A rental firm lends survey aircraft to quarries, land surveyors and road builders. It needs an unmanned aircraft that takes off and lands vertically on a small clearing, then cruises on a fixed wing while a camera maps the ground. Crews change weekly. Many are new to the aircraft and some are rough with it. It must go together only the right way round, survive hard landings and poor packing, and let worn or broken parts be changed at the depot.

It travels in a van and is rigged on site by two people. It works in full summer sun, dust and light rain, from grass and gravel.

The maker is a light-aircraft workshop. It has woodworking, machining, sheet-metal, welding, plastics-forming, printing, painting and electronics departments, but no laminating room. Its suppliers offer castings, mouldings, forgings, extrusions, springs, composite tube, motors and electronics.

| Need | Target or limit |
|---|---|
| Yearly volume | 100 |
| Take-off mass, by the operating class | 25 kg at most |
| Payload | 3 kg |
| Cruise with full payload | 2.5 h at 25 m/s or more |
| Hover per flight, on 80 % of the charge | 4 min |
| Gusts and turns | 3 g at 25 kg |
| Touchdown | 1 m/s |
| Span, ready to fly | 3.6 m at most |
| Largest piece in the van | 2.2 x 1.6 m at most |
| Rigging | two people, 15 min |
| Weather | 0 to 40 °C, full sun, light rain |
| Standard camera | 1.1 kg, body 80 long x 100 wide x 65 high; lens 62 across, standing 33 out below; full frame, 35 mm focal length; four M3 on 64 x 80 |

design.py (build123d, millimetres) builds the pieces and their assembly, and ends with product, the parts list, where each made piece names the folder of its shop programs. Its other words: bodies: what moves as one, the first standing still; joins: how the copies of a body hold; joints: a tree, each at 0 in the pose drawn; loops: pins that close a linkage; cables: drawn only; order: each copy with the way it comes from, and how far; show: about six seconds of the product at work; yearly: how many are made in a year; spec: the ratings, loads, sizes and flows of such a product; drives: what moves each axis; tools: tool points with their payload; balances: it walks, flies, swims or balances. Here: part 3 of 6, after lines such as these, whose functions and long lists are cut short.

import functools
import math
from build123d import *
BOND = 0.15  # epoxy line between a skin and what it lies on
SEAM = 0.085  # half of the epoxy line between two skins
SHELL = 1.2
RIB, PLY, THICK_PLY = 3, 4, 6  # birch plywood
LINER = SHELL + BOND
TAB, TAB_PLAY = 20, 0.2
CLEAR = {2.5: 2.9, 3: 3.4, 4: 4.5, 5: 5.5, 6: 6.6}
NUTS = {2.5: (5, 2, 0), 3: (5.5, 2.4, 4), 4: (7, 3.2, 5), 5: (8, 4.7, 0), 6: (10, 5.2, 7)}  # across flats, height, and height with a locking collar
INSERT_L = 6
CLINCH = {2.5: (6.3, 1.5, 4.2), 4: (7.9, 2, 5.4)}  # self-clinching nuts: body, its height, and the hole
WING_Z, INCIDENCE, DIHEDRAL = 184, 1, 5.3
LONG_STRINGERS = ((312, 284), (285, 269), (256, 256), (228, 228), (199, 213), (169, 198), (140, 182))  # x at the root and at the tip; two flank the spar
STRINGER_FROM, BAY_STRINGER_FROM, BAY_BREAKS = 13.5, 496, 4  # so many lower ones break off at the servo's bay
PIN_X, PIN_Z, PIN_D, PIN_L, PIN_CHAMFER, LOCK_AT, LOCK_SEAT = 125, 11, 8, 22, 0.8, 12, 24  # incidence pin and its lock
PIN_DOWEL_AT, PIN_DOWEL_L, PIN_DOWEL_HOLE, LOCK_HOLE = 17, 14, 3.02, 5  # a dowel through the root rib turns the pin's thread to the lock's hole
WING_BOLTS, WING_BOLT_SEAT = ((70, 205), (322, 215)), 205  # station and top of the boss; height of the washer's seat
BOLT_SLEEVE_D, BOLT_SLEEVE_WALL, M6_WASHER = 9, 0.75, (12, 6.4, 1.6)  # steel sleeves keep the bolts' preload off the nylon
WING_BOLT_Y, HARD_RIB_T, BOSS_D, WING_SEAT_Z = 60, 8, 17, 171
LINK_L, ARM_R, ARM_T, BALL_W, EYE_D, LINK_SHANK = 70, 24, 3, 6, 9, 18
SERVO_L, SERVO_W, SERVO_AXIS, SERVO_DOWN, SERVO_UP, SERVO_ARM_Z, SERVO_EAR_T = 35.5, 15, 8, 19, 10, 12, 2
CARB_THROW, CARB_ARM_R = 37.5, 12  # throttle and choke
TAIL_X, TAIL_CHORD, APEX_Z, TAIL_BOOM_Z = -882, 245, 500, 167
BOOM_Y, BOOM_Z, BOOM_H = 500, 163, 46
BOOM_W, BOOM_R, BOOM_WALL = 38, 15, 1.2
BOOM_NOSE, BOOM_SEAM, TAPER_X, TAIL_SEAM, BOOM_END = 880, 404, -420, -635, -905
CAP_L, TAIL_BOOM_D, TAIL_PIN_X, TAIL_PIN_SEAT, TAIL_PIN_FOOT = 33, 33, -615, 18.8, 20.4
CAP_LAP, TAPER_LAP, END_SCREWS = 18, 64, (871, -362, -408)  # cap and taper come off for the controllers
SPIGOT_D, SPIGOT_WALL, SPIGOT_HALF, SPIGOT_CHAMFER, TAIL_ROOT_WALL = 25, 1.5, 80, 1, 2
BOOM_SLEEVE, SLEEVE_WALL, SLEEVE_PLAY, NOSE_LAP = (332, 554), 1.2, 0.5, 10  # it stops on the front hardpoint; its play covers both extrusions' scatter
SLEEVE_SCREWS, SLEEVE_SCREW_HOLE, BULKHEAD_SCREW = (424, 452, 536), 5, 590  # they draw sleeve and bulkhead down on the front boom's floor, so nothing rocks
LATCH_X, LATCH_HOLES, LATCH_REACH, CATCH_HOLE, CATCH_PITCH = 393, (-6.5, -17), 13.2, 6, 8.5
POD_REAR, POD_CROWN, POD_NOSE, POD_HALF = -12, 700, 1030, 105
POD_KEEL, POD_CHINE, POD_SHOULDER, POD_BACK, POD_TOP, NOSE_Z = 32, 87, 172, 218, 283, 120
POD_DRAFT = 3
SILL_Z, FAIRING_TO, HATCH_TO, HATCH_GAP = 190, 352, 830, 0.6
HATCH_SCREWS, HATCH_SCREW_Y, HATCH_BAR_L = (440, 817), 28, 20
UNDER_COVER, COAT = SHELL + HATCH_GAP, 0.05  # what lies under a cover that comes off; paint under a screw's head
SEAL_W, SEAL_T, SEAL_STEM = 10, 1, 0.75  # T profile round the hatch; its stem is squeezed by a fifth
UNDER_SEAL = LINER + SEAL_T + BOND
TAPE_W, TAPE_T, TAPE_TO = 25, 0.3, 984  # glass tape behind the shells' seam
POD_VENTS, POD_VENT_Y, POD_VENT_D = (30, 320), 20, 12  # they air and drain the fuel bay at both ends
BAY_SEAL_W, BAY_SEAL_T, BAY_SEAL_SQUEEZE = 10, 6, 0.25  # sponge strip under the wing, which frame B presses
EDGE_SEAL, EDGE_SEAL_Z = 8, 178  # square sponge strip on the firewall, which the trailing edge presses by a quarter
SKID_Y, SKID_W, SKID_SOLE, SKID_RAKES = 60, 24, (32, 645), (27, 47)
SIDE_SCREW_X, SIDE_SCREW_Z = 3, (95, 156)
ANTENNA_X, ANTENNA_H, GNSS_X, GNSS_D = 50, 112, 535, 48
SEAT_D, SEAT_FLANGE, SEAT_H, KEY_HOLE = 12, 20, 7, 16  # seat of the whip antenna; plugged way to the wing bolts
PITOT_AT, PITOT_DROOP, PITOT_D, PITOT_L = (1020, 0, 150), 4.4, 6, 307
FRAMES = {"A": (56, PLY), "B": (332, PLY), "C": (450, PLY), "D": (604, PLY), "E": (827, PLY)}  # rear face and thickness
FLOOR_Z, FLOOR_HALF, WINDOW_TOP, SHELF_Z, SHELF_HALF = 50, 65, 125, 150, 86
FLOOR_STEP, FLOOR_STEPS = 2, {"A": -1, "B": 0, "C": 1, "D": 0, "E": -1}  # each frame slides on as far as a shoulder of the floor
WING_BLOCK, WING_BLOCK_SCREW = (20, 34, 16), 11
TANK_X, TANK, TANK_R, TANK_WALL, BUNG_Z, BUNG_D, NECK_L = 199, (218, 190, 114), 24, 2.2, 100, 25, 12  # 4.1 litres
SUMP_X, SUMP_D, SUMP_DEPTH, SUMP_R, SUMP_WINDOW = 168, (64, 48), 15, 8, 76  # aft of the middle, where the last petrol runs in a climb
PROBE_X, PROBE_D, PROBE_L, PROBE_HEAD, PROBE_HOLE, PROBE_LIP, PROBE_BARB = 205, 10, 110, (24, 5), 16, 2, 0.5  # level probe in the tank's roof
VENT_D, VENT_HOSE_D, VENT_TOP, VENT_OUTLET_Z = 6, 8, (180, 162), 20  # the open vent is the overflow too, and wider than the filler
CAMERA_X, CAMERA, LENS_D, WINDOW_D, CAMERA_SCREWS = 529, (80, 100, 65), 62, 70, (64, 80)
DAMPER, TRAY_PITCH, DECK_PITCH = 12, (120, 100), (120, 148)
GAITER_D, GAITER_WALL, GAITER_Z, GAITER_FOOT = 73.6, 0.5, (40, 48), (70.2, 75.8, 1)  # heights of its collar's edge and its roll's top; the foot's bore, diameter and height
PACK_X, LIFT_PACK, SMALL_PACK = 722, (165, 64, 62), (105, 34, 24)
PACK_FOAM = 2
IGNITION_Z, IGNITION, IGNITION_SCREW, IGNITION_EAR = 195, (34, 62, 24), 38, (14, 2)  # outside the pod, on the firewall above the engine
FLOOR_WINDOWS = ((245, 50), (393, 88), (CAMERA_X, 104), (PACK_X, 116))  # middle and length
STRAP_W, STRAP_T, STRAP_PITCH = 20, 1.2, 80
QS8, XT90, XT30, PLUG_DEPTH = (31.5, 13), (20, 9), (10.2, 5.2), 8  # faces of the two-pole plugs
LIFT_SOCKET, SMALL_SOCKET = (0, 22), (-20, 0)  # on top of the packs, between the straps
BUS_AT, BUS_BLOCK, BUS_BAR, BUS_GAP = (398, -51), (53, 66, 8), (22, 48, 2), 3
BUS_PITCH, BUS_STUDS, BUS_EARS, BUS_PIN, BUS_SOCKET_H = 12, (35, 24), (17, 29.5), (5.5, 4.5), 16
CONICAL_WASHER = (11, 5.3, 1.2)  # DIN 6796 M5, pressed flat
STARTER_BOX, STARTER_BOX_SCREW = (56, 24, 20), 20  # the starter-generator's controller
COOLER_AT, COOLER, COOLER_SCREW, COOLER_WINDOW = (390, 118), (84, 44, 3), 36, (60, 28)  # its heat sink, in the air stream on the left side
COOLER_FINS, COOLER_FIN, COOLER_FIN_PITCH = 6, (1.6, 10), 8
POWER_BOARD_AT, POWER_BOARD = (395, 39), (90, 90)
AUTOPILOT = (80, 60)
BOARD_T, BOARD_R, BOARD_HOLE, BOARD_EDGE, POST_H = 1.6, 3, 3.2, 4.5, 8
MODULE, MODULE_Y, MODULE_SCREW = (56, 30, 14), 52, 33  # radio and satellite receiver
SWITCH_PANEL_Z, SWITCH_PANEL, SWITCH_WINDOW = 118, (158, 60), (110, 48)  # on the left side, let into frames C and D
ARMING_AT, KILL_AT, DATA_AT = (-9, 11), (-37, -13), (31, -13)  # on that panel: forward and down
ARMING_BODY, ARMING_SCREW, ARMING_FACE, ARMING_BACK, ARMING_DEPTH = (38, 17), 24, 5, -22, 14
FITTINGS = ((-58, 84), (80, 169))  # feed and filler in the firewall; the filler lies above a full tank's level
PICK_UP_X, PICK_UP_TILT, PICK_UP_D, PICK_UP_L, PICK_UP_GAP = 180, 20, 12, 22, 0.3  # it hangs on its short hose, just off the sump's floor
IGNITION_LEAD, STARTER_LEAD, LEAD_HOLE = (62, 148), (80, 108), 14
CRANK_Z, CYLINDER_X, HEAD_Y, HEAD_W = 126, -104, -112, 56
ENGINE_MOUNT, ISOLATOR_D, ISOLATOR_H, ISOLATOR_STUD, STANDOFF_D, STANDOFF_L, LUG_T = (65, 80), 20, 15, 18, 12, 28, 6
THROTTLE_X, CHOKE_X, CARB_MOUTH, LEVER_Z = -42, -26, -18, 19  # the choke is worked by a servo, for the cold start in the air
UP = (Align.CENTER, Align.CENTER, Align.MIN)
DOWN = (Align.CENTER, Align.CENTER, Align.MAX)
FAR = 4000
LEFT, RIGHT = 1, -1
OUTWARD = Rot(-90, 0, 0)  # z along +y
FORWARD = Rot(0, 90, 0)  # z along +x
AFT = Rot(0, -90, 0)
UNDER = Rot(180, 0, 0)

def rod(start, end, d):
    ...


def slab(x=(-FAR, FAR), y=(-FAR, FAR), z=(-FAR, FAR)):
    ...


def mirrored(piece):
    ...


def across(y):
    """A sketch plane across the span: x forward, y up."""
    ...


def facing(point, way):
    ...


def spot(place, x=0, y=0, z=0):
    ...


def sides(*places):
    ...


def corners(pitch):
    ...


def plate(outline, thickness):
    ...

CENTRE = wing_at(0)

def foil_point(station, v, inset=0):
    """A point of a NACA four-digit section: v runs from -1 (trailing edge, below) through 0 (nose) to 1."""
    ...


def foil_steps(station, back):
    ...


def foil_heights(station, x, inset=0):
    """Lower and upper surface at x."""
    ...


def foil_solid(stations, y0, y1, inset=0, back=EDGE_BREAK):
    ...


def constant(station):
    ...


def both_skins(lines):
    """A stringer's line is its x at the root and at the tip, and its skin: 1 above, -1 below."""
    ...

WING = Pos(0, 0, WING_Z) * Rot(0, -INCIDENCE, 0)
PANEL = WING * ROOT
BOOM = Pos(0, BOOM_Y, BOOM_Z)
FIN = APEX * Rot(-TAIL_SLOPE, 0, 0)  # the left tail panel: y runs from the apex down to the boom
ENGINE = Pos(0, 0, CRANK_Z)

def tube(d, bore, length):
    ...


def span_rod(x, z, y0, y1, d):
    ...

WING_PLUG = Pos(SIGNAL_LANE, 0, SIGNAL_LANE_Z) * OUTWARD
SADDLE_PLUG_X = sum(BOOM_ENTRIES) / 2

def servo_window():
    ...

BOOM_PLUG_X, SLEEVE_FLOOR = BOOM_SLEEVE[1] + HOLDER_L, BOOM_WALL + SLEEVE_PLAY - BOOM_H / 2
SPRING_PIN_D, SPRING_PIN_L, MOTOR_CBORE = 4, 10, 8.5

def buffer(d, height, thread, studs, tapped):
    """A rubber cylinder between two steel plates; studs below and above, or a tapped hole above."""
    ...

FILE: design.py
# ---------------------------------------------------------------- pod

def pod_row(x, inset=0):
    """Half width, and heights of keel, chine, shoulder and back."""
    if x <= POD_CROWN:
        back = POD_TOP - (POD_TOP - POD_BACK) * ((POD_CROWN - x) / (POD_CROWN - POD_REAR)) ** 1.6
        return POD_HALF - inset, POD_KEEL + inset, POD_CHINE, POD_SHOULDER, back - inset
    t = (x - POD_CROWN) / (POD_NOSE - inset - POD_CROWN)
    wide, low, high = (1 - t**3.2) ** 0.5, (1 - t**4.5) ** 0.5, (1 - t**2.4) ** 0.55
    toward = lambda z, part: NOSE_Z + (z - NOSE_Z) * part
    return (POD_HALF - inset) * wide, toward(POD_KEEL + inset, low), toward(POD_CHINE, high * high), toward(POD_SHOULDER, high * high), toward(POD_TOP - inset, high)


def pod_edges(x, inset=0, start=0):
    """The left half of a section, keel to back; both ends lean by the draft."""
    half, keel, chine, shoulder, back = pod_row(x, inset)
    lean = math.tan(math.radians(POD_DRAFT))
    point = lambda y, z: Vector(x, y, z)
    belly = Edge.make_bezier(point(start, keel), point(0.72 * half, keel + 0.72 * half * lean), point(half, chine + 0.72 * (keel - chine)), point(half, chine))
    top = Edge.make_bezier(point(half, shoulder), point(half, shoulder + 0.62 * (back - shoulder)), point(0.62 * half, back - 0.62 * half * lean), point(start, back))
    return [belly, Edge.make_line(point(half, chine), point(half, shoulder)), top]


def pod_half_section(x, inset, start):
    edges = pod_edges(x, inset, start)
    return Wire([*edges, Edge.make_line(edges[2] @ 1, edges[0] @ 0)])


def pod_section(x, inset=0):
    edges = pod_edges(x, inset)
    return Wire([*edges, *(edge.mirror(Plane.XZ) for edge in reversed(edges))])


def pod_solid(x0, x1, inset=0):
    """A stretch of the whole pod."""
    count = max(2, round((x1 - x0) / 25))
    return Solid.make_loft([pod_section(x0 + (x1 - x0) * k / count, inset) for k in range(count + 1)])


def pod_half_solid(inset, start, rear):
    stations = [rear + (POD_CROWN - rear) * k / 20 for k in range(20)]
    stations += [POD_CROWN + (POD_NOSE - inset - POD_CROWN) * math.sin(math.radians(87.5 * k / 18)) for k in range(19)]
    return Solid.make_loft([pod_half_section(x, inset, start) for x in stations])


def on_back(x, y):
    """A place on the pod's back, z along the normal."""
    def height(x, y):
        top, low, high = pod_edges(x)[2], 0, 1
        for _ in range(24):
            middle = (low + high) / 2
            low, high = (middle, high) if (top @ middle).Y > abs(y) else (low, middle)
        return (top @ low).Z
    return facing((x, y, height(x, y)), (height(x - 0.5, y) - height(x + 0.5, y), height(x, y - 0.5) - height(x, y + 0.5), 1))


SADDLE_GAP = 0.7


def saddle_line():
    """The shells' upper edge from the firewall along the wing's underside to its nose, as (x, z)."""
    points = [spot(WING, p.X, 0, p.Y) for p in (foil_point(CENTRE, v, -SADDLE_GAP) for v in foil_steps(CENTRE, 1)[:17])]
    return [(p.X, p.Z) for p in points]


def pod_opening():
    """Seen from the side: what wing, fairing and hatch take of the shells."""
    line = saddle_line()
    with BuildSketch() as opening:
        with BuildLine():
            Spline(*line)
            Polyline(line[-1], (line[-1][0] + 2, SILL_Z), (HATCH_TO, SILL_Z), (HATCH_TO, 320), (POD_REAR - 20, 320), (POD_REAR - 20, line[0][1]), line[0])
        make_face()
    return opening.sketch


def pitot_place():
    return facing(PITOT_AT, (math.cos(math.radians(PITOT_DROOP)), 0, -math.sin(math.radians(PITOT_DROOP))))


@functools.cache
def pod_shell():
    with BuildPart() as shell:
        add(pod_half_solid(0, SEAM, POD_REAR))
        add(pod_half_solid(SHELL, -0.3, POD_REAR - 1), mode=Mode.SUBTRACT)
        extrude(Plane.XZ * pod_opening(), 150, both=True, mode=Mode.SUBTRACT)
        add(rod((CAMERA_X, 0, 0), (CAMERA_X, 0, FLOOR_Z), WINDOW_D), mode=Mode.SUBTRACT)
        add(pitot_place() * rod((0, 0, -15), (0, 0, 20), PITOT_D + 0.5), mode=Mode.SUBTRACT)
        for z in SIDE_SCREW_Z:
            add(span_rod(SIDE_SCREW_X, z, 90, 120, CLEAR[3]), mode=Mode.SUBTRACT)
        for x in POD_VENTS:
            add(rod((x, POD_VENT_Y, 0), (x, POD_VENT_Y, FLOOR_Z), POD_VENT_D), mode=Mode.SUBTRACT)
    return shell.part


def side_windows():
    """Seen from the side: for the switch panel and for the starter's controller."""
    with BuildSketch() as openings:
        with Locations((CAMERA_X, SWITCH_PANEL_Z)):
            RectangleRounded(*SWITCH_WINDOW, 6)
        with Locations(COOLER_AT):
            RectangleRounded(*COOLER_WINDOW, 4)
    return openings.sketch


COOLER_HOLES = [(COOLER_AT[0] + end * COOLER_SCREW, COOLER_AT[1]) for end in (-1, 1)]


def make_pod_shell_left():
    with BuildPart() as shell:
        add(pod_shell())
        extrude(Plane.XZ * side_windows(), 150, dir=(0, 1, 0), mode=Mode.SUBTRACT)
        for x, z in COOLER_HOLES:
            add(span_rod(x, z, 90, 120, CLEAR[3]), mode=Mode.SUBTRACT)
    return shell.part


def make_pod_shell_right():
    return mirrored(pod_shell())


def seam_tape(x0, x1, z):
    with BuildPart() as tape:
        add(pod_solid(x0, x1, LINER) & slab(y=(-TAPE_W / 2, TAPE_W / 2), z=z))
        add(pod_solid(x0 - 1, x1 + 1, LINER + TAPE_T), mode=Mode.SUBTRACT)
    return tape.part


def make_keel_tape_rear():
    return seam_tape(POD_REAR + THICK_PLY + 1, CAMERA_X - WINDOW_D / 2 - 4, (0, NOSE_Z))


def make_keel_tape_front():
    return seam_tape(CAMERA_X + WINDOW_D / 2 + 4, TAPE_TO, (0, NOSE_Z))


def make_nose_tape():
    return seam_tape(HATCH_TO + SEAL_W / 2 + 1, TAPE_TO, (NOSE_Z, FAR))


BAY_SEAL_X = FRAMES["B"][0] + FRAMES["B"][1] / 2
BAY_WALL_TOP = round(spot(WING, BAY_SEAL_X, 0, foil_heights(CENTRE, BAY_SEAL_X)[0]).Z - BAY_SEAL_T * (1 - BAY_SEAL_SQUEEZE), 1)


def make_bay_seal():
    """Stuck under the centre wing, from shell to shell; it shuts the fuel bay off from the electrics when the wing is bolted down."""
    below = lambda depth: WING * foil_solid(constant(CENTRE), -POD_HALF, POD_HALF, -depth, 30)
    rear = FRAMES["B"][0] - 1
    with BuildPart() as strip:
        add(below(BAY_SEAL_T) & slab((rear, rear + BAY_SEAL_W), z=(0, WING_Z)))
        add(below(COAT), mode=Mode.SUBTRACT)
        add(pod_solid(BAY_SEAL_X - 20, BAY_SEAL_X + 20, SHELL + COAT), mode=Mode.INTERSECT)
    return strip.part


def make_edge_seal():
    """Shuts the way from the fuel bay round the trailing edge, under the fairing."""
    x = POD_REAR + THICK_PLY
    with BuildPart() as strip:
        add(pod_solid(x, x + EDGE_SEAL, LINER) & slab(z=(EDGE_SEAL_Z, EDGE_SEAL_Z + EDGE_SEAL)))
    return strip.part


ANTENNA_Z = pod_row(ANTENNA_X)[4] + 2


def fairing_line():
    """The fairing's lower edge along the wing's back, from the trailing edge to the nose, as (x, z)."""
    nose = [k / 100 for k in (8, 5, 3, 1.5)]
    points = [spot(WING, p.X, 0, p.Y) for p in (foil_point(CENTRE, v, -BOND) for v in [k / 16 for k in range(16, 1, -1)] + nose)]
    return [(p.X, p.Z) for p in points]

def fairing_opening():
    line, rear, front = fairing_line(), POD_REAR - 20, FAIRING_TO + 20
    with BuildSketch() as opening:
        with BuildLine():
            Spline(*line)
            Polyline(line[-1], (front, line[-1][1]), (front, 0), (rear, 0), (rear, line[0][1]), line[0])
        make_face()
    return opening.sketch


WING_BOLT_PLACES = [(x, side * WING_BOLT_Y) for x, _ in WING_BOLTS for side in (LEFT, RIGHT)]


@functools.cache
def key_holes():
    return [on_back(x, y) for x, y in WING_BOLT_PLACES]


def make_fairing_plug():
    with BuildPart() as plug:
        Cylinder(KEY_HOLE / 2 + 2, 1.2, align=UP)
        fillet(plug.faces().sort_by(Axis.Z)[-1].edges(), 1)
        Cylinder(KEY_HOLE / 2 + 0.2, 4, align=DOWN)
        chamfer(plug.faces().sort_by(Axis.Z)[0].edges(), 0.6)
        Cylinder(KEY_HOLE / 2 - 1.3, 4, align=DOWN, mode=Mode.SUBTRACT)
    return plug.part


def make_fairing():
    """The pod's back over the wing, bonded to the centre wing."""
    with BuildPart() as fairing:
        add(pod_solid(POD_REAR, FAIRING_TO))
        add(pod_solid(POD_REAR - 1, FAIRING_TO + 1, SHELL), mode=Mode.SUBTRACT)
        extrude(Plane.XZ * fairing_opening(), 150, both=True, mode=Mode.SUBTRACT)
        for place in key_holes():
            add(place * rod((0, 0, -8), (0, 0, 2), KEY_HOLE), mode=Mode.SUBTRACT)
        with Locations((ANTENNA_X, 0, POD_TOP)):
            Hole(SEAT_D / 2 + 0.25)
    return fairing.part


def make_antenna_seat():
    """Bonded under the fairing; it stands the whip upright on the slope."""
    with BuildPart() as seat:
        with Locations((ANTENNA_X, 0, ANTENNA_Z)):
            Cylinder(SEAT_FLANGE / 2, SEAT_H, align=DOWN)
        add(pod_solid(ANTENNA_X - 20, ANTENNA_X + 20, LINER), mode=Mode.INTERSECT)
        with Locations((ANTENNA_X, 0, ANTENNA_Z)):
            Cylinder(SEAT_D / 2, SEAT_H, align=DOWN)
            Hole(CLEAR[6] / 2)
    return seat.part


@functools.cache
def hatch_screws():
    return [on_back(x, side * HATCH_SCREW_Y) for x in HATCH_SCREWS for side in (LEFT, RIGHT)]


HATCH_ENDS = (FAIRING_TO + HATCH_GAP, HATCH_TO - HATCH_GAP)


def make_hatch():
    x0, x1 = HATCH_ENDS
    with BuildPart() as hatch:
        add(pod_solid(x0, x1))
        add(pod_solid(x0 - 1, x1 + 1, SHELL), mode=Mode.SUBTRACT)
        add(slab(z=(0, SILL_Z + HATCH_GAP)), mode=Mode.SUBTRACT)
        for place in hatch_screws():
            add(place * rod((0, 0, -5), (0, 0, 5), CLEAR[3]), mode=Mode.SUBTRACT)
        add(rod((GNSS_X, 0, SILL_Z), (GNSS_X, 0, 300), 8), mode=Mode.SUBTRACT)
    return hatch.part


def seal(x0, x1, flange, stem):
    """The flange lies behind a seam of the hatch, and the stem in it."""
    with BuildPart() as strip:
        add(pod_solid(x0, x1, LINER) & flange)
        add(pod_solid(x0, x1, 0.1) & stem)
        add(pod_solid(x0 - 1, x1 + 1, LINER + SEAL_T), mode=Mode.SUBTRACT)
    return strip.part


@functools.cache
def make_sill_seal_left():
    half = SEAL_W / 2
    return seal(FAIRING_TO - half, HATCH_TO + half, slab(y=(0, FAR), z=(SILL_Z - half, SILL_Z + half)), slab(HATCH_ENDS, (0, FAR), (SILL_Z, SILL_Z + SEAL_STEM)))


def make_sill_seal_right():
    return mirrored(make_sill_seal_left())


def arch_seal(x, way):
    above = (SILL_Z + SEAL_W / 2 + BOND, FAR)
    return seal(x - SEAL_W / 2, x + SEAL_W / 2, slab(z=above), slab(x=(x, x + way * SEAL_STEM), z=above))


def make_arch_seal_rear():
    return arch_seal(FAIRING_TO, 1)


def make_arch_seal_front():
    return arch_seal(HATCH_TO, -1)


def hatch_bar(number):
    x = HATCH_SCREWS[number]
    with BuildPart() as bar:
        add(pod_solid(x - HATCH_BAR_L / 2, min(x + HATCH_BAR_L / 2, HATCH_TO - SEAL_W / 2 - 0.5), SHELL + 0.05))
        add(pod_solid(x, x + HATCH_BAR_L / 2, UNDER_SEAL))
        add(slab(y=(-HATCH_SCREW_Y - 10, HATCH_SCREW_Y + 10), z=(pod_row(x)[4] - 20, FAR)), mode=Mode.INTERSECT)
        for place in hatch_screws()[2 * number:2 * number + 2]:
            add(place * rod((0, 0, -SHELL - INSERT_L - 4), (0, 0, 2), 4), mode=Mode.SUBTRACT)
    return bar.part


def make_hatch_bar_rear():
    return hatch_bar(0)


def make_hatch_bar_front():
    return hatch_bar(1)


GNSS_PLACE = on_back(GNSS_X, 0)


def make_antenna_plinth():
    with BuildPart() as plinth:
        add(GNSS_PLACE * Solid.make_cone(GNSS_D / 2 + 6, GNSS_D / 2 + 2, 8, Plane((0, 0, -5))))
        add(pod_solid(GNSS_X - 40, GNSS_X + 40, -BOND), mode=Mode.SUBTRACT)
        add(GNSS_PLACE * rod((0, 0, 1.2), (0, 0, 5), GNSS_D + 0.3), mode=Mode.SUBTRACT)
        add(GNSS_PLACE * rod((0, 0, -6), (0, 0, 5), 10), mode=Mode.SUBTRACT)
    return plinth.part


def make_gnss_antenna():
    with BuildPart() as antenna:
        Cylinder(GNSS_D / 2, 4, align=UP)
        fillet(antenna.faces().sort_by(Axis.Z)[-1].edges(), 2)
        Cylinder(3, 8, align=DOWN)
    return antenna.part


def make_whip_antenna():
    with BuildPart() as whip:
        with BuildSketch(Plane.XZ):
            Polygon((0, -13), (3, -13), (3, 0), (5, 0), (5, 8), (3.6, 12), (3.2, 60), (1.6, ANTENNA_H), (0, ANTENNA_H), align=None)
        revolve(axis=Axis.Z)
    return whip.part


def make_pitot_tube():
    with BuildPart() as probe:
        with Locations((0, 0, -50)):
            Cylinder(PITOT_D / 2, PITOT_L + 50, align=UP)
        fillet(probe.faces().sort_by(Axis.Z)[-1].edges(), 1.8)
        Hole(0.8)
    return probe.part


SENSOR_AT = (950, 0, 128)


def make_pitot_holder():
    """Bonded into the nose; its tail carries the air data module."""
    x0 = SENSOR_AT[0] + 35
    with BuildPart() as holder:
        add(Solid.make_loft([pod_section(x, LINER + 0.05) for x in (x0, 997, 1007, 1014, 1019, 1022)]))
        add(slab(y=(-10, 10), z=(SENSOR_AT[2] - 4, 175)), mode=Mode.INTERSECT)
        add(slab((SENSOR_AT[0] - 20, x0 + 1), (-10, 10), (SENSOR_AT[2] - 4, SENSOR_AT[2])))
        add(pitot_place() * rod((0, 0, -60), (0, 0, 20), PITOT_D + 0.2), mode=Mode.SUBTRACT)
    return holder.part


def skid_section():
    """Corners as (y, z); the top follows the belly."""
    belly = pod_edges(0)[0]
    y0, y1 = SKID_Y - SKID_W / 2, SKID_Y + SKID_W / 2
    top = [belly.intersect(across(y)).vertex() for y in (y1, SKID_Y + 4, SKID_Y - 4, y0)]
    return [(y0, 0), (y1, 0), *((round(p.Y, 1), round(p.Z - BOND, 2)) for p in top)]


@functools.cache
def make_skid_left():
    (x0, x1), (rear, front) = SKID_SOLE, (50 * math.tan(math.radians(rake)) for rake in SKID_RAKES)
    with BuildPart() as skid:
        with BuildSketch(Plane.YZ.offset(-50)):
            Polygon(*skid_section(), align=None)
        extrude(amount=x1 + 150)
        with BuildSketch(Plane.XZ):
            Polygon((x0, 0), (x1, 0), (x1 + front, 50), (x0 - rear, 50), align=None)
        extrude(amount=POD_HALF, both=True, mode=Mode.INTERSECT)
    return skid.part


def make_skid_right():
    return mirrored(make_skid_left())


def frame_outline(x, thickness, top=FAR, inset=LINER):
    """As seen from the front: x is the aircraft's y."""
    station = x + thickness if x > POD_CROWN else x
    with BuildSketch() as outline:
        add(Face(Plane.YZ.offset(station).to_local_coords(pod_section(station, inset))))
        Rectangle(FAR, 2 * top, mode=Mode.INTERSECT)
    return outline.sketch


def window(half, z0, z1, radius=10):
    """Round at the top; its sill is square, for the plate that lies on it."""
    with BuildSketch() as opening:
        with Locations((0, z0)):
            Rectangle(2 * half, z1 - z0, align=(Align.CENTER, Align.MIN))
        fillet(opening.vertices().group_by(Axis.Y)[-1], radius)
    return opening.sketch


def tab_slot(y, z, thickness):
    with BuildSketch() as slot:
        with Locations((y, z + thickness / 2)):
            Rectangle(TAB + TAB_PLAY, thickness + TAB_PLAY)
    return slot.sketch


THROTTLE, CHOKE = (ENGINE * Pos(x, 0, LEVER_Z) for x in (THROTTLE_X, CHOKE_X))
THROTTLE_SHELF_Z, THROTTLE_SHELF_Y = CRANK_Z + LEVER_Z - SERVO_ARM_Z - RIB, 10
BLOCK_SCREWS = [(side * WING_BOLT_Y + end * WING_BLOCK_SCREW, WING_SEAT_Z - WING_BLOCK[2] / 2) for side in (LEFT, RIGHT) for end in (-1, 1)]
SIDE_LANE = (84, 104)  # leads run along both sides of the frames
SIGNAL_HOLE, STARTER_HOLE, BAY_HOLE_D = (91.5, 136), (91, 113), 11  # in frame B
VENT_AT = (POD_VENTS[0], -POD_VENT_Y)


def make_firewall():
    with BuildSketch() as outline:
        add(frame_outline(POD_REAR, THICK_PLY, WING_Z - 2))
        add(frame_outline(POD_REAR, THICK_PLY, inset=UNDER_COVER))
        with Locations((0, CRANK_Z)):
            with Locations(*corners(ENGINE_MOUNT)):
                Circle(CLEAR[6] / 2, mode=Mode.SUBTRACT)
            with Locations(*[(side * (CARB_ARM_R - 1), LEVER_Z + ARM_T + BALL_W / 2) for side in (LEFT, RIGHT)]):
                SlotOverall(15, 11, mode=Mode.SUBTRACT)
        with Locations((-IGNITION_SCREW, IGNITION_Z), (IGNITION_SCREW, IGNITION_Z)):
            Circle(CLEAR[4] / 2, mode=Mode.SUBTRACT)
        with Locations(*FITTINGS):
            Circle(4.05, mode=Mode.SUBTRACT)
        with Locations(IGNITION_LEAD, STARTER_LEAD):
            Circle(LEAD_HOLE / 2, mode=Mode.SUBTRACT)
        for y in (-30, 30):
            add(tab_slot(y, FLOOR_Z, THICK_PLY - 1), mode=Mode.SUBTRACT)
        add(tab_slot(THROTTLE_SHELF_Y, THROTTLE_SHELF_Z, THICK_PLY - 1), mode=Mode.SUBTRACT)
    return plate(outline.sketch, THICK_PLY)


def frame(name, top=FAR, closed=False):
    """Cut back for the hatch's seal above, and for the keel's tape below. A closed one lets only the floor and the leads through."""
    x, thickness = FRAMES[name]
    half = FLOOR_HALF + FLOOR_STEP * FLOOR_STEPS[name] + TAB_PLAY / 2
    with BuildSketch() as outline:
        add(frame_outline(x, thickness, min(top, SILL_Z - SEAL_W / 2 - BOND)))
        add(frame_outline(x, thickness, top, UNDER_SEAL))
        Rectangle(FAR, 2 * (pod_row(x + thickness, LINER + TAPE_T)[1] + 1), mode=Mode.SUBTRACT)
        add(window(half, FLOOR_Z, *((FLOOR_Z + PLY + TAB_PLAY, 0.1) if closed else (WINDOW_TOP,))), mode=Mode.SUBTRACT)
        if closed:
            with Locations(SIGNAL_HOLE, STARTER_HOLE):
                Circle(BAY_HOLE_D / 2, mode=Mode.SUBTRACT)
        else:
            with Locations(SIDE_LANE, (-SIDE_LANE[0], SIDE_LANE[1])):
                SlotOverall(44, 18, rotation=90, mode=Mode.SUBTRACT)
    return outline.sketch


def wing_frame(name, top, slots, closed=False):
    with BuildSketch() as outline:
        add(frame(name, top, closed))
        with Locations(*BLOCK_SCREWS):
            Circle(CLEAR[4] / 2, mode=Mode.SUBTRACT)
        add(slots, mode=Mode.SUBTRACT)
    return plate(outline.sketch, PLY)


def make_frame_a():
    return wing_frame("A", WING_SEAT_Z, [tab_slot(THROTTLE_SHELF_Y, THROTTLE_SHELF_Z, RIB)])


def make_frame_b():
    """Parts the fuel bay from the electrics, right up into the wing's seal. Its leads and the chink over the keel are potted in sealant"""
    return wing_frame("B", BAY_WALL_TOP, [tab_slot(y, SHELF_Z, PLY) for y in (-25, 25)], True)


def shelf_frame(name, top, *opening):
    with BuildSketch() as outline:
        add(frame(name, top))
        add(window(SHELF_HALF + TAB_PLAY / 2, SHELF_Z, *opening), mode=Mode.SUBTRACT)
        with Locations((POD_HALF - LINER, SWITCH_PANEL_Z)):
            Rectangle(2 * RIB + TAB_PLAY, SWITCH_PANEL[1] + TAB_PLAY, mode=Mode.SUBTRACT)
    return plate(outline.sketch, PLY)


def make_frame_c():
    return shelf_frame("C", FAR, 238, 45)


def make_frame_d():
    return shelf_frame("D", SILL_Z + 8, 300)


def make_frame_e():
    with BuildSketch() as outline:
        add(frame("E"))
        with Locations((0, 188)):
            RectangleRounded(140, 96, 40, mode=Mode.SUBTRACT)
    return plate(outline.sketch, PLY)


def make_floor():
    rear, front = POD_REAR + THICK_PLY, sum(FRAMES["E"])
    with BuildSketch() as outline:
        with Locations((rear, 0)):
            Rectangle(front - rear, 2 * (FLOOR_HALF - FLOOR_STEP), align=(Align.MIN, Align.CENTER))
        for behind, ahead in ("AE", "BD", "CD"):
            with Locations((sum(FRAMES[behind]), 0)):
                Rectangle(FRAMES[ahead][0] - sum(FRAMES[behind]), 2 * (FLOOR_HALF + FLOOR_STEP * (FLOOR_STEPS[behind] + 1)), align=(Align.MIN, Align.CENTER))
        with Locations((rear, -30), (rear, 30)):
            Rectangle(2 * THICK_PLY, TAB)
        with Locations((CAMERA_X, 0)):
            with Locations(*corners(TRAY_PITCH)):
                Circle(CLEAR[3] / 2, mode=Mode.SUBTRACT)
        for x, length in FLOOR_WINDOWS:
            with Locations((x, 0)):
                RectangleRounded(length, SUMP_WINDOW, 20, mode=Mode.SUBTRACT)
        for place, d in (((SUMP_X, 0), SUMP_WINDOW), (VENT_AT, VENT_HOSE_D + 0.5)):
            with Locations(place):
                Circle(d / 2, mode=Mode.SUBTRACT)
    return plate(outline.sketch, PLY)


def board_holes(size):
    return corners((size[0] - 2 * BOARD_EDGE, size[1] - 2 * BOARD_EDGE))


def bus_ears(way):
    """Across one diagonal the bus block is screwed to the shelf, across the other its cover to it."""
    return [(way * BUS_EARS[0], BUS_EARS[1]), (-way * BUS_EARS[0], -BUS_EARS[1])]


def make_shelf():
    rear, front = sum(FRAMES["B"]), sum(FRAMES["D"])
    with BuildSketch() as outline:
        with Locations((rear, 0)):
            Rectangle(front - rear, 2 * SHELF_HALF, align=(Align.MIN, Align.CENTER))
        with Locations((rear, -25), (rear, 25)):
            Rectangle(2 * PLY, TAB)
        with Locations((CAMERA_X, 0)):
            RectangleRounded(TRAY_PITCH[0] + 20, TRAY_PITCH[1] + 22, 6, mode=Mode.SUBTRACT)
            with Locations(*corners(DECK_PITCH)):
                Circle(CLEAR[3] / 2, mode=Mode.SUBTRACT)
        with Locations(POWER_BOARD_AT):
            RectangleRounded(48, 48, 10, mode=Mode.SUBTRACT)
            with Locations(*board_holes(POWER_BOARD)):
                Circle(CLEAR[3] / 2, mode=Mode.SUBTRACT)
        with Locations(BUS_AT):
            with Locations(*bus_ears(1)):
                Circle(CLEAR[3] / 2, mode=Mode.SUBTRACT)
    return plate(outline.sketch, PLY)


def make_switch_panel():
    with BuildSketch() as outline:
        Rectangle(*SWITCH_PANEL)
        with Locations(ARMING_AT):
            Rectangle(*(size + 0.4 for size in ARMING_BODY), mode=Mode.SUBTRACT)
            with Locations((-ARMING_SCREW, 0), (ARMING_SCREW, 0)):
                Circle(CLEAR[3] / 2, mode=Mode.SUBTRACT)
        for place, d in ((KILL_AT, 6), (DATA_AT, 12)):
            with Locations(place):
                Circle(d / 2 + 0.1, mode=Mode.SUBTRACT)
    return plate(outline.sketch, RIB)


def make_throttle_shelf():
    rear, front = POD_REAR + THICK_PLY, FRAMES["A"][0]
    with BuildSketch() as outline:
        with Locations(((rear + front) / 2, THROTTLE_SHELF_Y)):
            Rectangle(front - rear, 62)
            Rectangle(front - rear + 2 * PLY, TAB)
        for x in (THROTTLE_X, CHOKE_X):
            add(servo_window().moved(Pos(x + LINK_L, 0) * Rot(0, 0, 90)), mode=Mode.SUBTRACT)
        with Locations(((THROTTLE_X + CHOKE_X) / 2 + LINK_L, SERVO_L / 2 - SERVO_AXIS)):
            Rectangle(SERVO_W, SERVO_L + 0.4, mode=Mode.SUBTRACT)  # both servos share one window
    return plate(outline.sketch, RIB)


def make_camera_tray():
    with BuildSketch() as outline:
        RectangleRounded(TRAY_PITCH[0] + 16, TRAY_PITCH[1] + 16, 8)
        Circle(LENS_D / 2 + 1, mode=Mode.SUBTRACT)
        with Locations(*corners(TRAY_PITCH), *corners(CAMERA_SCREWS)):
            Circle(CLEAR[3] / 2, mode=Mode.SUBTRACT)
    return plate(outline.sketch, PLY)


MODULE_SCREWS = corners((2 * MODULE_SCREW, 2 * MODULE_Y))


def make_avionics_deck():
    with BuildSketch() as outline:
        RectangleRounded(DECK_PITCH[0] + 16, DECK_PITCH[1] + 16, 8)
        RectangleRounded(50, 30, 8, mode=Mode.SUBTRACT)
        with Locations((56, 0)):
            SlotOverall(30, 12, rotation=90, mode=Mode.SUBTRACT)
        with Locations(*corners(DECK_PITCH), *board_holes(AUTOPILOT), *MODULE_SCREWS):
            Circle(CLEAR[3] / 2, mode=Mode.SUBTRACT)
    return plate(outline.sketch, PLY)


def make_wing_block():
    """Screwed to a frame; a wing bolt goes into it."""
    with BuildPart() as block:
        Box(*WING_BLOCK)
        Hole(3)  # M6
        with Locations(Plane.YZ):
            with Locations((-WING_BLOCK_SCREW, 0), (WING_BLOCK_SCREW, 0)):
                Hole(2)  # M4
    return block.part


def make_firewall_cleat():
    with BuildPart() as cleat:
        Box(2 * (SIDE_SCREW_X - POD_REAR - THICK_PLY), 14, 12, align=DOWN)
        Hole(2, 10)
    return cleat.part


# ---------------------------------------------------------------- fuel, batteries and avionics

def sump_solid(inset):
    """A cone under the tank's floor, blended at both ends."""
    (top, bottom), reach = (d / 2 for d in SUMP_D), SUMP_WINDOW / 2
    shift = inset * math.tan(math.atan2(SUMP_DEPTH, top - bottom) / 2)
    with BuildPart() as sump:
        with BuildSketch(Plane.XZ) as section:
            Polygon((0, inset - SUMP_DEPTH), (bottom - shift, inset - SUMP_DEPTH), (top - shift, inset), (reach, inset), (reach, TANK_R), (0, TANK_R), align=None)
            for x, radius in ((bottom, SUMP_R - inset), (top, SUMP_R + inset)):
                fillet([v for v in section.vertices() if abs(v.X - x + shift) < 0.01], radius)
        revolve(axis=Axis.Z)
    return sump.part


def tank_solid(inset=0):
    z = BUNG_Z - FLOOR_Z - PLY
    with BuildPart() as solid:
        with Locations((0, 0, inset)):
            Box(*(size - 2 * inset for size in TANK), align=UP)
        fillet(solid.edges(), TANK_R - inset)
        add(rod((0, 0, z), (-TANK[0] / 2 - NECK_L, 0, z), BUNG_D + 2 * (TANK_WALL - inset)))
        add(Pos(SUMP_X - TANK_X, 0, 0) * sump_solid(inset))
    return solid.part


def make_tank():
    with BuildPart() as tank:
        add(tank_solid())
        add(tank_solid(TANK_WALL), mode=Mode.SUBTRACT)
        with Locations((PROBE_X - TANK_X, 0, TANK[2])):
            Hole(PROBE_HOLE / 2, 2 * TANK_WALL)
    return tank.part


BUNG_TUBES = ((-6, -3.5, 4), (6, -3.5, 4), (0, 6.5, VENT_D))  # place and diameter of filler, feed and vent


def make_bung():
    with BuildPart() as bung:
        Cylinder(BUNG_D / 2 + 3, 4, align=UP)
        Cylinder(BUNG_D / 2 + 0.7, 14, align=DOWN)  # as its screw spreads it
        for x, y, d in BUNG_TUBES:
            with Locations((x, y, -5)):
                Cylinder(d / 2, 36)
                Hole(d / 2 - 0.6)
    return bung.part


def make_fitting():
    with BuildPart() as fitting:
        with BuildSketch(Plane.XZ):
            Polygon((1.4, -16), (2, -16), (2.4, -12), (2, -12), (2, -8), (4, -8), (4, 0), (6, 0), (6, 3), (2, 3), (2, 7), (2.4, 7), (2, 11), (1.4, 11), align=None)
        revolve(axis=Axis.Z)
    return fitting.part


def make_pick_up():
    """A weighted felt filter that lies in the sump."""
    with BuildPart() as pick_up:
        Cylinder(PICK_UP_D / 2, PICK_UP_L, align=UP)
        chamfer(pick_up.edges().filter_by(GeomType.CIRCLE), 1)
    return pick_up.part


def make_level_probe():
    """The underside of its head lies on z = 0."""
    with BuildPart() as probe:
        Cylinder(PROBE_HEAD[0] / 2, PROBE_HEAD[1], align=UP)
        fillet(probe.faces().sort_by(Axis.Z)[-1].edges(), 1)
        Cylinder(PROBE_D / 2, PROBE_L, align=DOWN)
        chamfer(probe.faces().sort_by(Axis.Z)[0].edges(), 1)
    return probe.part


def make_filler_coupling():
    """Its poppet stays shut until the filling hose's nipple pushes it open."""
    with BuildPart() as coupling:
        with BuildSketch(Plane.XZ):
            Polygon((0, 4), (1.4, 4), (1.4, -20), (2, -20), (2.4, -16), (2, -16), (2, -12), (4, -12), (4, 0), (6.5, 0), (6.5, 3), (5.5, 3), (5.5, 15), (3, 15), (3, 7), (0, 7),
                    align=None)
        revolve(axis=Axis.Z)
    return coupling.part


def make_filler_cap():
    with BuildPart() as cap:
        Cylinder(7, 14, align=UP)
        fillet(cap.faces().sort_by(Axis.Z)[-1].edges(), 1)
        Cylinder(5.3, 12, align=UP, mode=Mode.SUBTRACT)
    return cap.part


def make_hose_tie():
    with BuildPart() as tie:
        Cylinder(3.5, 2.5)
        with Locations((5, 0, 0)):
            Box(4.5, 4, 4.5)
        Hole(2.5)
    return tie.part


def strap(inside):
    """A hook-and-loop strap round the floor and what lies on it; inside: its outline as (y, z) above the floor."""
    with BuildPart() as band:
        with BuildSketch(Plane.YZ) as section:
            Polygon(*inside, (-FLOOR_HALF, -PLY), (FLOOR_HALF, -PLY), align=None)
            loop = section.face()
            offset(amount=STRAP_T, kind=Kind.INTERSECTION)
            add(loop, mode=Mode.SUBTRACT)
        extrude(amount=STRAP_W / 2, both=True)
    return band.part


def make_tank_strap():
    with BuildPart() as band:
        with BuildSketch(Plane.YZ):
            for grow, mode in ((STRAP_T, Mode.ADD), (0, Mode.SUBTRACT)):
                with BuildSketch(mode=mode):
                    with Locations((0, TANK[2] / 2)):
                        RectangleRounded(TANK[1] + 2 * grow, TANK[2] + 2 * grow, TANK_R + grow)
                    reach = TANK[1] / 2 - TANK_R
                    Polygon((-reach - 7 - grow, 1 - grow), (-FLOOR_HALF - grow / 3, -PLY - grow), (FLOOR_HALF + grow / 3, -PLY - grow), (reach + 7 + grow, 1 - grow), (0, 20), align=None)
        extrude(amount=STRAP_W / 2, both=True)
    return band.part


def both_ways(*points):
    return [*points, *((-y, z) for y, z in reversed(points))]


PACKS_H = LIFT_PACK[2] + PACK_FOAM + SMALL_PACK[2]


def make_pack_strap():
    return strap(both_ways((LIFT_PACK[1] + PACK_FOAM / 2, LIFT_PACK[2]), (SMALL_PACK[1] + PACK_FOAM / 2, PACKS_H)))


def foam_sheet(length, width):
    with BuildSketch() as outline:
        RectangleRounded(length, width, 4)
    return plate(outline.sketch, PACK_FOAM)


def make_battery_divider():
    return foam_sheet(LIFT_PACK[0], PACKS_H)


def make_battery_pad():
    return foam_sheet(*SMALL_PACK[:2])


def plug_face(size, grow=0):
    with BuildSketch() as face:
        Rectangle(size[0] + 2 * grow, size[1] + 2 * grow)
        chamfer(face.vertices().group_by(Axis.X)[0], size[1] / 4)  # keyed
    return face.sketch


def pack(size, face, place):
    with BuildPart() as battery:
        Box(*size, align=UP)
        fillet(battery.edges().filter_by(Axis.Z), 4)
        extrude(Pos(*place, size[2]) * plug_face(face, 0.1), -PLUG_DEPTH, mode=Mode.SUBTRACT)
    return battery.part


GRIPS = {QS8: 26, XT90: 16, XT30: 12}  # what stands out of the socket


def two_pole_plug(face):
    with BuildPart() as plug:
        extrude(Plane.XY.offset(-PLUG_DEPTH) * plug_face(face), PLUG_DEPTH + GRIPS[face])
    return plug.part


def make_lift_pack():
    return pack(LIFT_PACK, QS8, LIFT_SOCKET)


def make_avionics_pack():
    return pack(SMALL_PACK, XT30, SMALL_SOCKET)


def make_lift_plug():
    return two_pole_plug(QS8)


def make_avionics_plug():
    return two_pole_plug(XT30)


def make_arming_socket():
    """Its flange lies on the panel; the plug's latches catch behind two lugs."""
    with BuildPart() as socket:
        with BuildSketch(Plane.XY.offset(ARMING_BACK)):
            RectangleRounded(*ARMING_BODY, 1.5)
        extrude(amount=ARMING_FACE - ARMING_BACK)
        with BuildSketch():
            RectangleRounded(2 * ARMING_SCREW + 10, ARMING_BODY[1] + 3, 4)
            with Locations((-ARMING_SCREW, 0), (ARMING_SCREW, 0)):
                Circle(CLEAR[3] / 2, mode=Mode.SUBTRACT)
        extrude(amount=2)
        with Locations((0, 0, ARMING_FACE)):
            Box(10, ARMING_BODY[1] + 1.2, 1.4, align=DOWN)
        extrude(Plane.XY.offset(ARMING_FACE) * plug_face(QS8, 0.1), -ARMING_DEPTH, mode=Mode.SUBTRACT)
    return socket.part


def make_arming_plug():
    """The origin lies on the socket's face. Squeezing the latches' tails frees it."""
    y = ARMING_BODY[1] / 2
    with BuildPart() as plug:
        with BuildSketch():
            RectangleRounded(*ARMING_BODY, 1.5)
        extrude(amount=18)
        extrude(plug_face(QS8), -ARMING_DEPTH)
        with BuildSketch(Plane.YZ) as latches:
            Polygon((y, 9), (y + 0.8, 9), (y + 0.8, -1.5), (y + 0.1, -1.5), (y + 0.8, -2.8), (y + 2, -2.8), (y + 2, 10.5), (y + 3.2, 18), (y + 2, 18), (y + 0.8, 10.5), (y, 10.5),
                    align=None)
            mirror(latches.sketch_local, Plane.YZ)
        extrude(amount=4, both=True)
    return plug.part


KILL_BACK = -14  # the switch's two solder lugs


def make_kill_switch():
    """The top of its case lies behind the panel, on z = 0."""
    with BuildPart() as switch:
        Box(13, 8, 10, align=DOWN)
        Cylinder(3, 9, align=UP)
        with Locations((-2.5, 0, KILL_BACK), (2.5, 0, KILL_BACK)):
            Box(0.8, 2, 5, align=UP)
        with Locations((0, 0, 9)):
            Hole(2.05, 4)
    return switch.part


def make_kill_lever():
    with BuildPart() as lever:
        with Locations(Location((0, 0, 7), (0, 9, 0))):
            Sphere(2)
            Cone(0.9, 1.2, 11, align=UP)
    return lever.part


def make_data_socket():
    """With its cap shut."""
    with BuildPart() as socket:
        Cylinder(8, 3.5, align=UP)
        fillet(socket.faces().sort_by(Axis.Z)[-1].edges(), 1.2)
        Cylinder(6, 16, align=DOWN)
    return socket.part


def case(size, radius=3):
    with BuildPart() as box:
        Box(*size, align=UP)
        fillet(box.edges().filter_by(Axis.Z), radius)
    return box.part


def make_ignition():
    width, thickness = IGNITION_EAR
    with BuildPart() as ignition:
        add(case(IGNITION))
        with BuildSketch():
            SlotCenterToCenter(2 * IGNITION_SCREW, width, rotation=90)
            with Locations((0, -IGNITION_SCREW), (0, IGNITION_SCREW)):
                Circle(CLEAR[4] / 2, mode=Mode.SUBTRACT)
        extrude(amount=thickness)
    return ignition.part


FUSE_BOX, AIR_DATA = (20, 46, 14), (36, 20, 12)


def make_fuse_module():
    return case(FUSE_BOX)


def make_starter_controller():
    """Its base, on z = 0, lies on the cooler in heat paste."""
    with BuildPart() as controller:
        add(case(STARTER_BOX))
        with Locations((-STARTER_BOX_SCREW, 0), (STARTER_BOX_SCREW, 0)):
            Cylinder(1.5, 7, align=UP, mode=Mode.SUBTRACT)  # M3
    return controller.part


def cooler_section():
    _, width, base = COOLER
    with BuildSketch() as section:
        Rectangle(width, base, align=(Align.CENTER, Align.MIN))
        with GridLocations(COOLER_FIN_PITCH, 0, COOLER_FINS, 1):
            Rectangle(COOLER_FIN[0], base + COOLER_FIN[1], align=(Align.CENTER, Align.MIN))
        fillet(section.vertices(), 0.5)
    return section.sketch


COOLER_STATIONS = (-COOLER_SCREW, -STARTER_BOX_SCREW, STARTER_BOX_SCREW, COOLER_SCREW)


def make_starter_cooler():
    """Its fins run with the air stream: about 1 K/W in cruise. It covers the shell's window, on a bead of silicone"""
    with BuildPart() as cooler:
        extrude(Plane.YZ * cooler_section(), COOLER[0] / 2, both=True)
        with Locations(*[(x, 0, COOLER[2]) for x in COOLER_STATIONS]):
            Hole(CLEAR[3] / 2)
    return cooler.part


def make_cooler_frame():
    """Bonded inside the shell round the window; the cooler is screwed to it, and comes off with the controller."""
    bosses = [(end * COOLER_SCREW, 0) for end in (-1, 1)]
    with BuildPart() as ring:
        with BuildSketch():
            RectangleRounded(*COOLER[:2], 6)
            RectangleRounded(*COOLER_WINDOW, 4, mode=Mode.SUBTRACT)
        extrude(amount=-2)
        with Locations(*bosses):
            Cylinder(4.5, INSERT_L + 1, align=DOWN)
            Hole(2)
    return ring.part


def make_air_data_module():
    return case(AIR_DATA)


def make_module():
    with BuildPart() as module:
        add(case(MODULE))
        with BuildSketch():
            SlotCenterToCenter(2 * MODULE_SCREW, 9)
            with Locations((-MODULE_SCREW, 0), (MODULE_SCREW, 0)):
                Circle(CLEAR[3] / 2, mode=Mode.SUBTRACT)
        extrude(amount=2)
    return module.part


def make_camera():
    with BuildPart() as camera:
        add(case(CAMERA, 5))
        Cylinder(LENS_D / 2, 33, align=DOWN)
        with Locations((0, 0, -33)):
            Cylinder(LENS_D / 2 - 5, 3, align=UP, mode=Mode.SUBTRACT)
        with Locations(*corners(CAMERA_SCREWS)):
            Cylinder(1.5, 8, align=UP, mode=Mode.SUBTRACT)  # M3
    return camera.part


def make_damper():
    return buffer(DAMPER, DAMPER, 3, (10, 0), 5)


def make_lens_gaiter():
    """Stands on the shell round the camera's window and grips the lens. Its roll bends as the camera bounces, so it hardly stiffens the mounts."""
    (bore, foot_d, foot_h), (low, top), wall = GAITER_FOOT, GAITER_Z, GAITER_WALL
    inner, outer = LENS_D / 2, GAITER_D / 2
    bend = (outer - inner) / 2 - 0.1
    with BuildPart() as gaiter:
        add(rod((0, 0, 0), (0, 0, top), foot_d))
        add(pod_solid(-50, 50, LINER + foot_h), mode=Mode.SUBTRACT)
        add(rod((0, 0, -1), (0, 0, top), bore), mode=Mode.SUBTRACT)
        with BuildSketch(Plane.XZ) as section:
            Polygon((inner, low), (inner + wall, low), (inner + wall, top - wall), (outer - wall, top - wall), (outer - wall, 0), (outer, 0), (outer, top), (inner, top), align=None)
            for z, radius in ((top, bend), (top - wall, bend - wall)):
                fillet([v for v in section.vertices() if abs(v.Y - z) < 0.01], radius)
        revolve(axis=Axis.Z)
        add(pod_solid(-50, 50, LINER), mode=Mode.INTERSECT)
    return gaiter.part


def make_board_post():
    with BuildPart() as post:
        with BuildSketch():
            RegularPolygon(2.75, 6, major_radius=False)
        extrude(amount=POST_H)
        Cylinder(1.5, 10, align=DOWN)
        with Locations((0, 0, POST_H)):
            Hole(1.5, 6)
    return post.part


def board(size):
    with BuildSketch() as outline:
        RectangleRounded(*size, BOARD_R)
        with Locations(*board_holes(size)):
            Circle(BOARD_HOLE / 2, mode=Mode.SUBTRACT)
    return plate(outline.sketch, BOARD_T)


def make_power_board():
    return board(POWER_BOARD)


def make_autopilot():
    return board(AUTOPILOT)


BUS_SOCKETS = [(k - 1.5) * BUS_PITCH for k in range(4)]
BAR_SCREWS = [(pole * BUS_STUDS[0] / 2, 0) for pole in (-1, 1)]  # they only hold the bars, and carry no current
LUG_REACH, LUG_TOP, LUG_THICK = 9, 12, 1


def make_bus_block():
    """Its pockets only keep the nuts from turning: each joint's force closes through screw, terminal, bar and nut."""
    height, (flats, depth, _) = BUS_BLOCK[2], NUTS[5]
    with BuildPart() as block:
        add(case(BUS_BLOCK))
        with BuildSketch(Plane.XY.offset(height)):
            with Locations(*corners(BUS_STUDS)):
                RegularPolygon(flats / 2 + 0.15, 6, major_radius=False)
        extrude(amount=-depth, mode=Mode.SUBTRACT)
        with Locations((0, 0, height)):
            Box(BUS_GAP - 0.4, BUS_BAR[1], BUS_BAR[2] - 0.2, align=UP)  # barrier between the poles
            with Locations(*[(end * BUS_PIN[0], y) for end in (-1, 1) for y in BUS_SOCKETS]):
                Hole(BUS_PIN[1] / 2 + 1, 3)
            for points, d in ((corners(BUS_STUDS), CLEAR[5]), (BAR_SCREWS, 4)):
                with Locations(*points):
                    Hole(d / 2, INSERT_L + 0.5)
            for points, d in ((bus_ears(1), CLEAR[3]), (bus_ears(-1), 2.3)):
                with Locations(*points):
                    Hole(d / 2)
    return block.part


def make_bus_bar():
    """The origin lies between the two bars."""
    with BuildSketch() as outline:
        with Locations((BUS_GAP / 2, 0)):
            RectangleRounded(*BUS_BAR[:2], 1, align=(Align.MIN, Align.CENTER))
        with Locations(*[(BUS_PIN[0], y) for y in BUS_SOCKETS]):
            Circle(BUS_PIN[1] / 2 + 0.1, mode=Mode.SUBTRACT)
        with Locations(*corners(BUS_STUDS)[2:]):
            Circle(CLEAR[5] / 2, mode=Mode.SUBTRACT)
        with Locations(BAR_SCREWS[1]):
            Circle(CLEAR[3] / 2, mode=Mode.SUBTRACT)
    return plate(outline.sketch, BUS_BAR[2])


def make_bus_socket():
    with BuildPart() as socket:
        Box(XT90[0] + 2.2, XT90[1] + 2.2, BUS_SOCKET_H, align=UP)
        with Locations((-BUS_PIN[0], 0), (BUS_PIN[0], 0)):
            Cylinder(BUS_PIN[1] / 2, BUS_BAR[2] + 1.5, align=DOWN)
        extrude(Plane.XY.offset(BUS_SOCKET_H) * plug_face(XT90, 0.1), -PLUG_DEPTH, mode=Mode.SUBTRACT)
    return socket.part


def make_bus_plug():
    return two_pole_plug(XT90)


def make_bus_cover():
    """Leaves only the sockets and the insulated leads in view."""
    wall, height = 1.6, BUS_BAR[2] + LUG_TOP + 1
    with BuildPart() as cover:
        add(case((BUS_BLOCK[0], BUS_BAR[1] + 5, height + wall)))
        with BuildSketch():
            for x, y in bus_ears(-1):
                with Locations((x, y)):
                    RectangleRounded(9, 7, 1)
                    Circle(1.6, mode=Mode.SUBTRACT)
        extrude(amount=2)
        add(case((BUS_BLOCK[0] - 2 * wall, BUS_BAR[1] + 5 - 2 * wall, height), 3 - wall), mode=Mode.SUBTRACT)
        Box(XT90[0] + 2.8, 4 * BUS_PITCH, 3 * height, mode=Mode.SUBTRACT)
        with Locations(*[(x, y, height + wall) for x, y in corners((BUS_STUDS[0], BUS_STUDS[1] + 2 * LUG_REACH))]):
            Hole(3.5, wall)
    return cover.part


def ring_terminal(barrel):
    with BuildPart() as terminal:
        with BuildSketch():
            with Locations((LUG_REACH / 2, 0)):
                SlotCenterToCenter(LUG_REACH, 11)
            Circle(2.65, mode=Mode.SUBTRACT)
            Rectangle(2 * LUG_REACH + barrel, 11, mode=Mode.INTERSECT)
        extrude(amount=LUG_THICK)
        with Locations((LUG_REACH, 0, 0)):
            Cylinder(barrel / 2 - 0.1, LUG_TOP, align=UP)
    return terminal.part


def make_ring_terminal():
    return ring_terminal(6.6)


def make_starter_terminal():
    return ring_terminal(4.2)


# ---------------------------------------------------------------- standard parts

def screw(d, length, head_d, head_h, dome=0):
    with BuildPart() as part:
        Cylinder(head_d / 2, head_h, align=UP)
        if dome:
            fillet(part.faces().sort_by(Axis.Z)[-1].edges(), dome)
        Cylinder(d / 2, length, align=DOWN)
        with BuildSketch(Plane.XY.offset(head_h)):
            RegularPolygon((0.3 if dome else 0.4) * d, 6, major_radius=False)
        extrude(amount=-0.55 * head_h, mode=Mode.SUBTRACT)
    return part.part


@functools.cache
def cap_screw(d, length):
    return screw(d, length, {2.5: 4.5, 3: 5.5, 4: 7, 5: 8.5, 6: 10}[d], d)


@functools.cache
def button_screw(d, length):
    return screw(d, length, 1.9 * d, 0.55 * d, 0.47 * d)

@functools.cache
def countersunk_screw(d, length):
    with BuildPart() as part:
        Cone(d / 2, 1.12 * d, 0.62 * d, align=DOWN)
        Cylinder(d / 2, length, align=DOWN)
        with BuildSketch():
            RegularPolygon(d / 3, 6, major_radius=False)
        extrude(amount=-0.4 * d, mode=Mode.SUBTRACT)
    return part.part


@functools.cache
def tapping_screw(d, length):
    return screw(d, length, 1.9 * d, 0.83 * d, 0.4 * d)


@functools.cache
def nut(d, locking=True):
    flats, height, collar = NUTS[d]
    with BuildPart() as part:
        with BuildSketch():
            RegularPolygon(flats / 2, 6, major_radius=False)
        extrude(amount=height)
        if locking:
            Cylinder(0.46 * flats, collar, align=UP)
        Hole(d / 2)
    return part.part


def thin_nut(d):
    with BuildPart() as part:
        with BuildSketch():
            RegularPolygon({6: 10, 8: 13, 12: 18}[d] / 2, 6, major_radius=False)
            Circle(d / 2, mode=Mode.SUBTRACT)
        extrude(amount=max(d / 2, 3.2))
    return part.part


@functools.cache
def insert(d):
    with BuildPart() as part:
        Cylinder(d / 2 + 0.5, INSERT_L, align=DOWN)
        Hole(d / 2)
    return part.part


def make_block_washer():
    return tube(9, 4.3, 0.8)


def make_wave_washer():
    return tube(9, 4.3, 0.5)


def make_bolt_washer():
    return tube(*M6_WASHER)


def make_conical_washer():
    return tube(*CONICAL_WASHER)


def clinch_nut(d):
    body, height, shank = CLINCH[d]
    with BuildPart() as part:
        Cylinder(body / 2, height, align=UP)
        Cylinder(shank / 2, 0.9, align=DOWN)
        Hole(d / 2)
    return part.part


def dowel(d, length):
    with BuildPart() as pin:
        Cylinder(d / 2, length, align=UP)
        chamfer(pin.edges().filter_by(GeomType.CIRCLE), d / 10)
    return pin.part


def make_spring_pin():
    with BuildPart() as pin:
        Cylinder(SPRING_PIN_D / 2, SPRING_PIN_L, align=UP)
        chamfer(pin.edges().filter_by(GeomType.CIRCLE), 0.4)
        Hole(SPRING_PIN_D / 2 - 0.8)
        Box(SPRING_PIN_D, 0.5, SPRING_PIN_L, align=(Align.MIN, Align.CENTER, Align.MIN), mode=Mode.SUBTRACT)
    return pin.part


def thumb_screw(d, length):
    with BuildPart() as part:
        Cylinder(d, 10, align=UP)
        chamfer(part.faces().sort_by(Axis.Z)[-1].edges(), 0.6)
        Cylinder(d / 2, length, align=DOWN)
    return part.part


# ---------------------------------------------------------------- places

HERE = Location()
FLOOR_TOP, SHELF_TOP = FLOOR_Z + PLY, SHELF_Z + PLY
BOOMS = [Pos(0, side * BOOM_Y, BOOM_Z) for side in (LEFT, RIGHT)]
TAIL_ROOTS = [Pos(TAIL_SEAM, side * BOOM_Y, TAIL_BOOM_Z) for side in (LEFT, RIGHT)]
PANELS, FINS = sides(PANEL), sides(FIN)
LATCHES = sides(BOOM * Pos(LATCH_X, BOOM_W / 2, 0) * OUTWARD)
CATCHES = [place * Pos(LATCH_REACH, 0, 0) for place in LATCHES]
CATCH_SCREWS = [place * Pos(CATCH_HOLE, end * CATCH_PITCH / 2, 0) for place in CATCHES for end in (-1, 1)]
LATCH_SCREWS = [place * Pos(x, 0, 0) for place in LATCHES for x in LATCH_HOLES]
LOCKS = sides(PANEL * Pos(PIN_X, -LOCK_AT, LOCK_SEAT))
WING_PLUGS = sides(PANEL * WING_PLUG)
TAIL_PLUGS = [place * Pos(SPIGOT_HALF, 0, 0) * AFT for place in TAIL_ROOTS]
SLEEVE_AXES = [place * Pos(0, 0, -SLEEVE_PLAY) for place in BOOMS]  # sleeves and bulkheads lie on the booms' floors
SLEEVES = [SLEEVE_AXES[0], SLEEVE_AXES[1] * UNDER]
SLEEVE_SEATS = [boom * Pos(x, 0, -BOOM_H / 2) * UNDER for boom in BOOMS for x in SLEEVE_SCREWS]
BULKHEAD_SEATS = [boom * Pos(BULKHEAD_SCREW, 0, -BOOM_H / 2) * UNDER for boom in BOOMS]
TAIL_TUBES = [place * Pos(0, 0, TAIL_BOOM_Z - BOOM_Z) for place in BOOMS]
PIN_DOWELS = sides(PANEL * Pos(PIN_X, PIN_DOWEL_AT, PIN_Z - PIN_DOWEL_L / 2))
BOOM_PLUGS = [place * Pos(BOOM_PLUG_X, 0, 0) * FORWARD for place in SLEEVE_AXES]
SADDLE_PLUGS = [place * Pos(SADDLE_PLUG_X, 0, 0) for place in BOOMS]
END_SEATS = [boom * Pos(x, 0, -BOOM_H / 2) * UNDER for x in END_SCREWS for boom in BOOMS]  # caps, then tapers
TAIL_PINS = [place * Pos(TAIL_PIN_X - TAIL_SEAM, 0, 0) for place in TAIL_ROOTS]
SWITCHES = Pos(CAMERA_X, POD_HALF - LINER, SWITCH_PANEL_Z) * OUTWARD  # the panel's outer face
ARMING, KILL, DATA = (SWITCHES * Pos(*place) for place in (ARMING_AT, KILL_AT, DATA_AT))
ARMING_SCREWS = [ARMING * Pos(end * ARMING_SCREW, 0, 0) for end in (-1, 1)]

# Stringers: upper ones first, and in the outer wings and the tail each left one before its right twin
LONG_LINES, BAY_LINES = both_skins(LONG_STRINGERS)[:-BAY_BREAKS], both_skins(LONG_STRINGERS)[-BAY_BREAKS:]
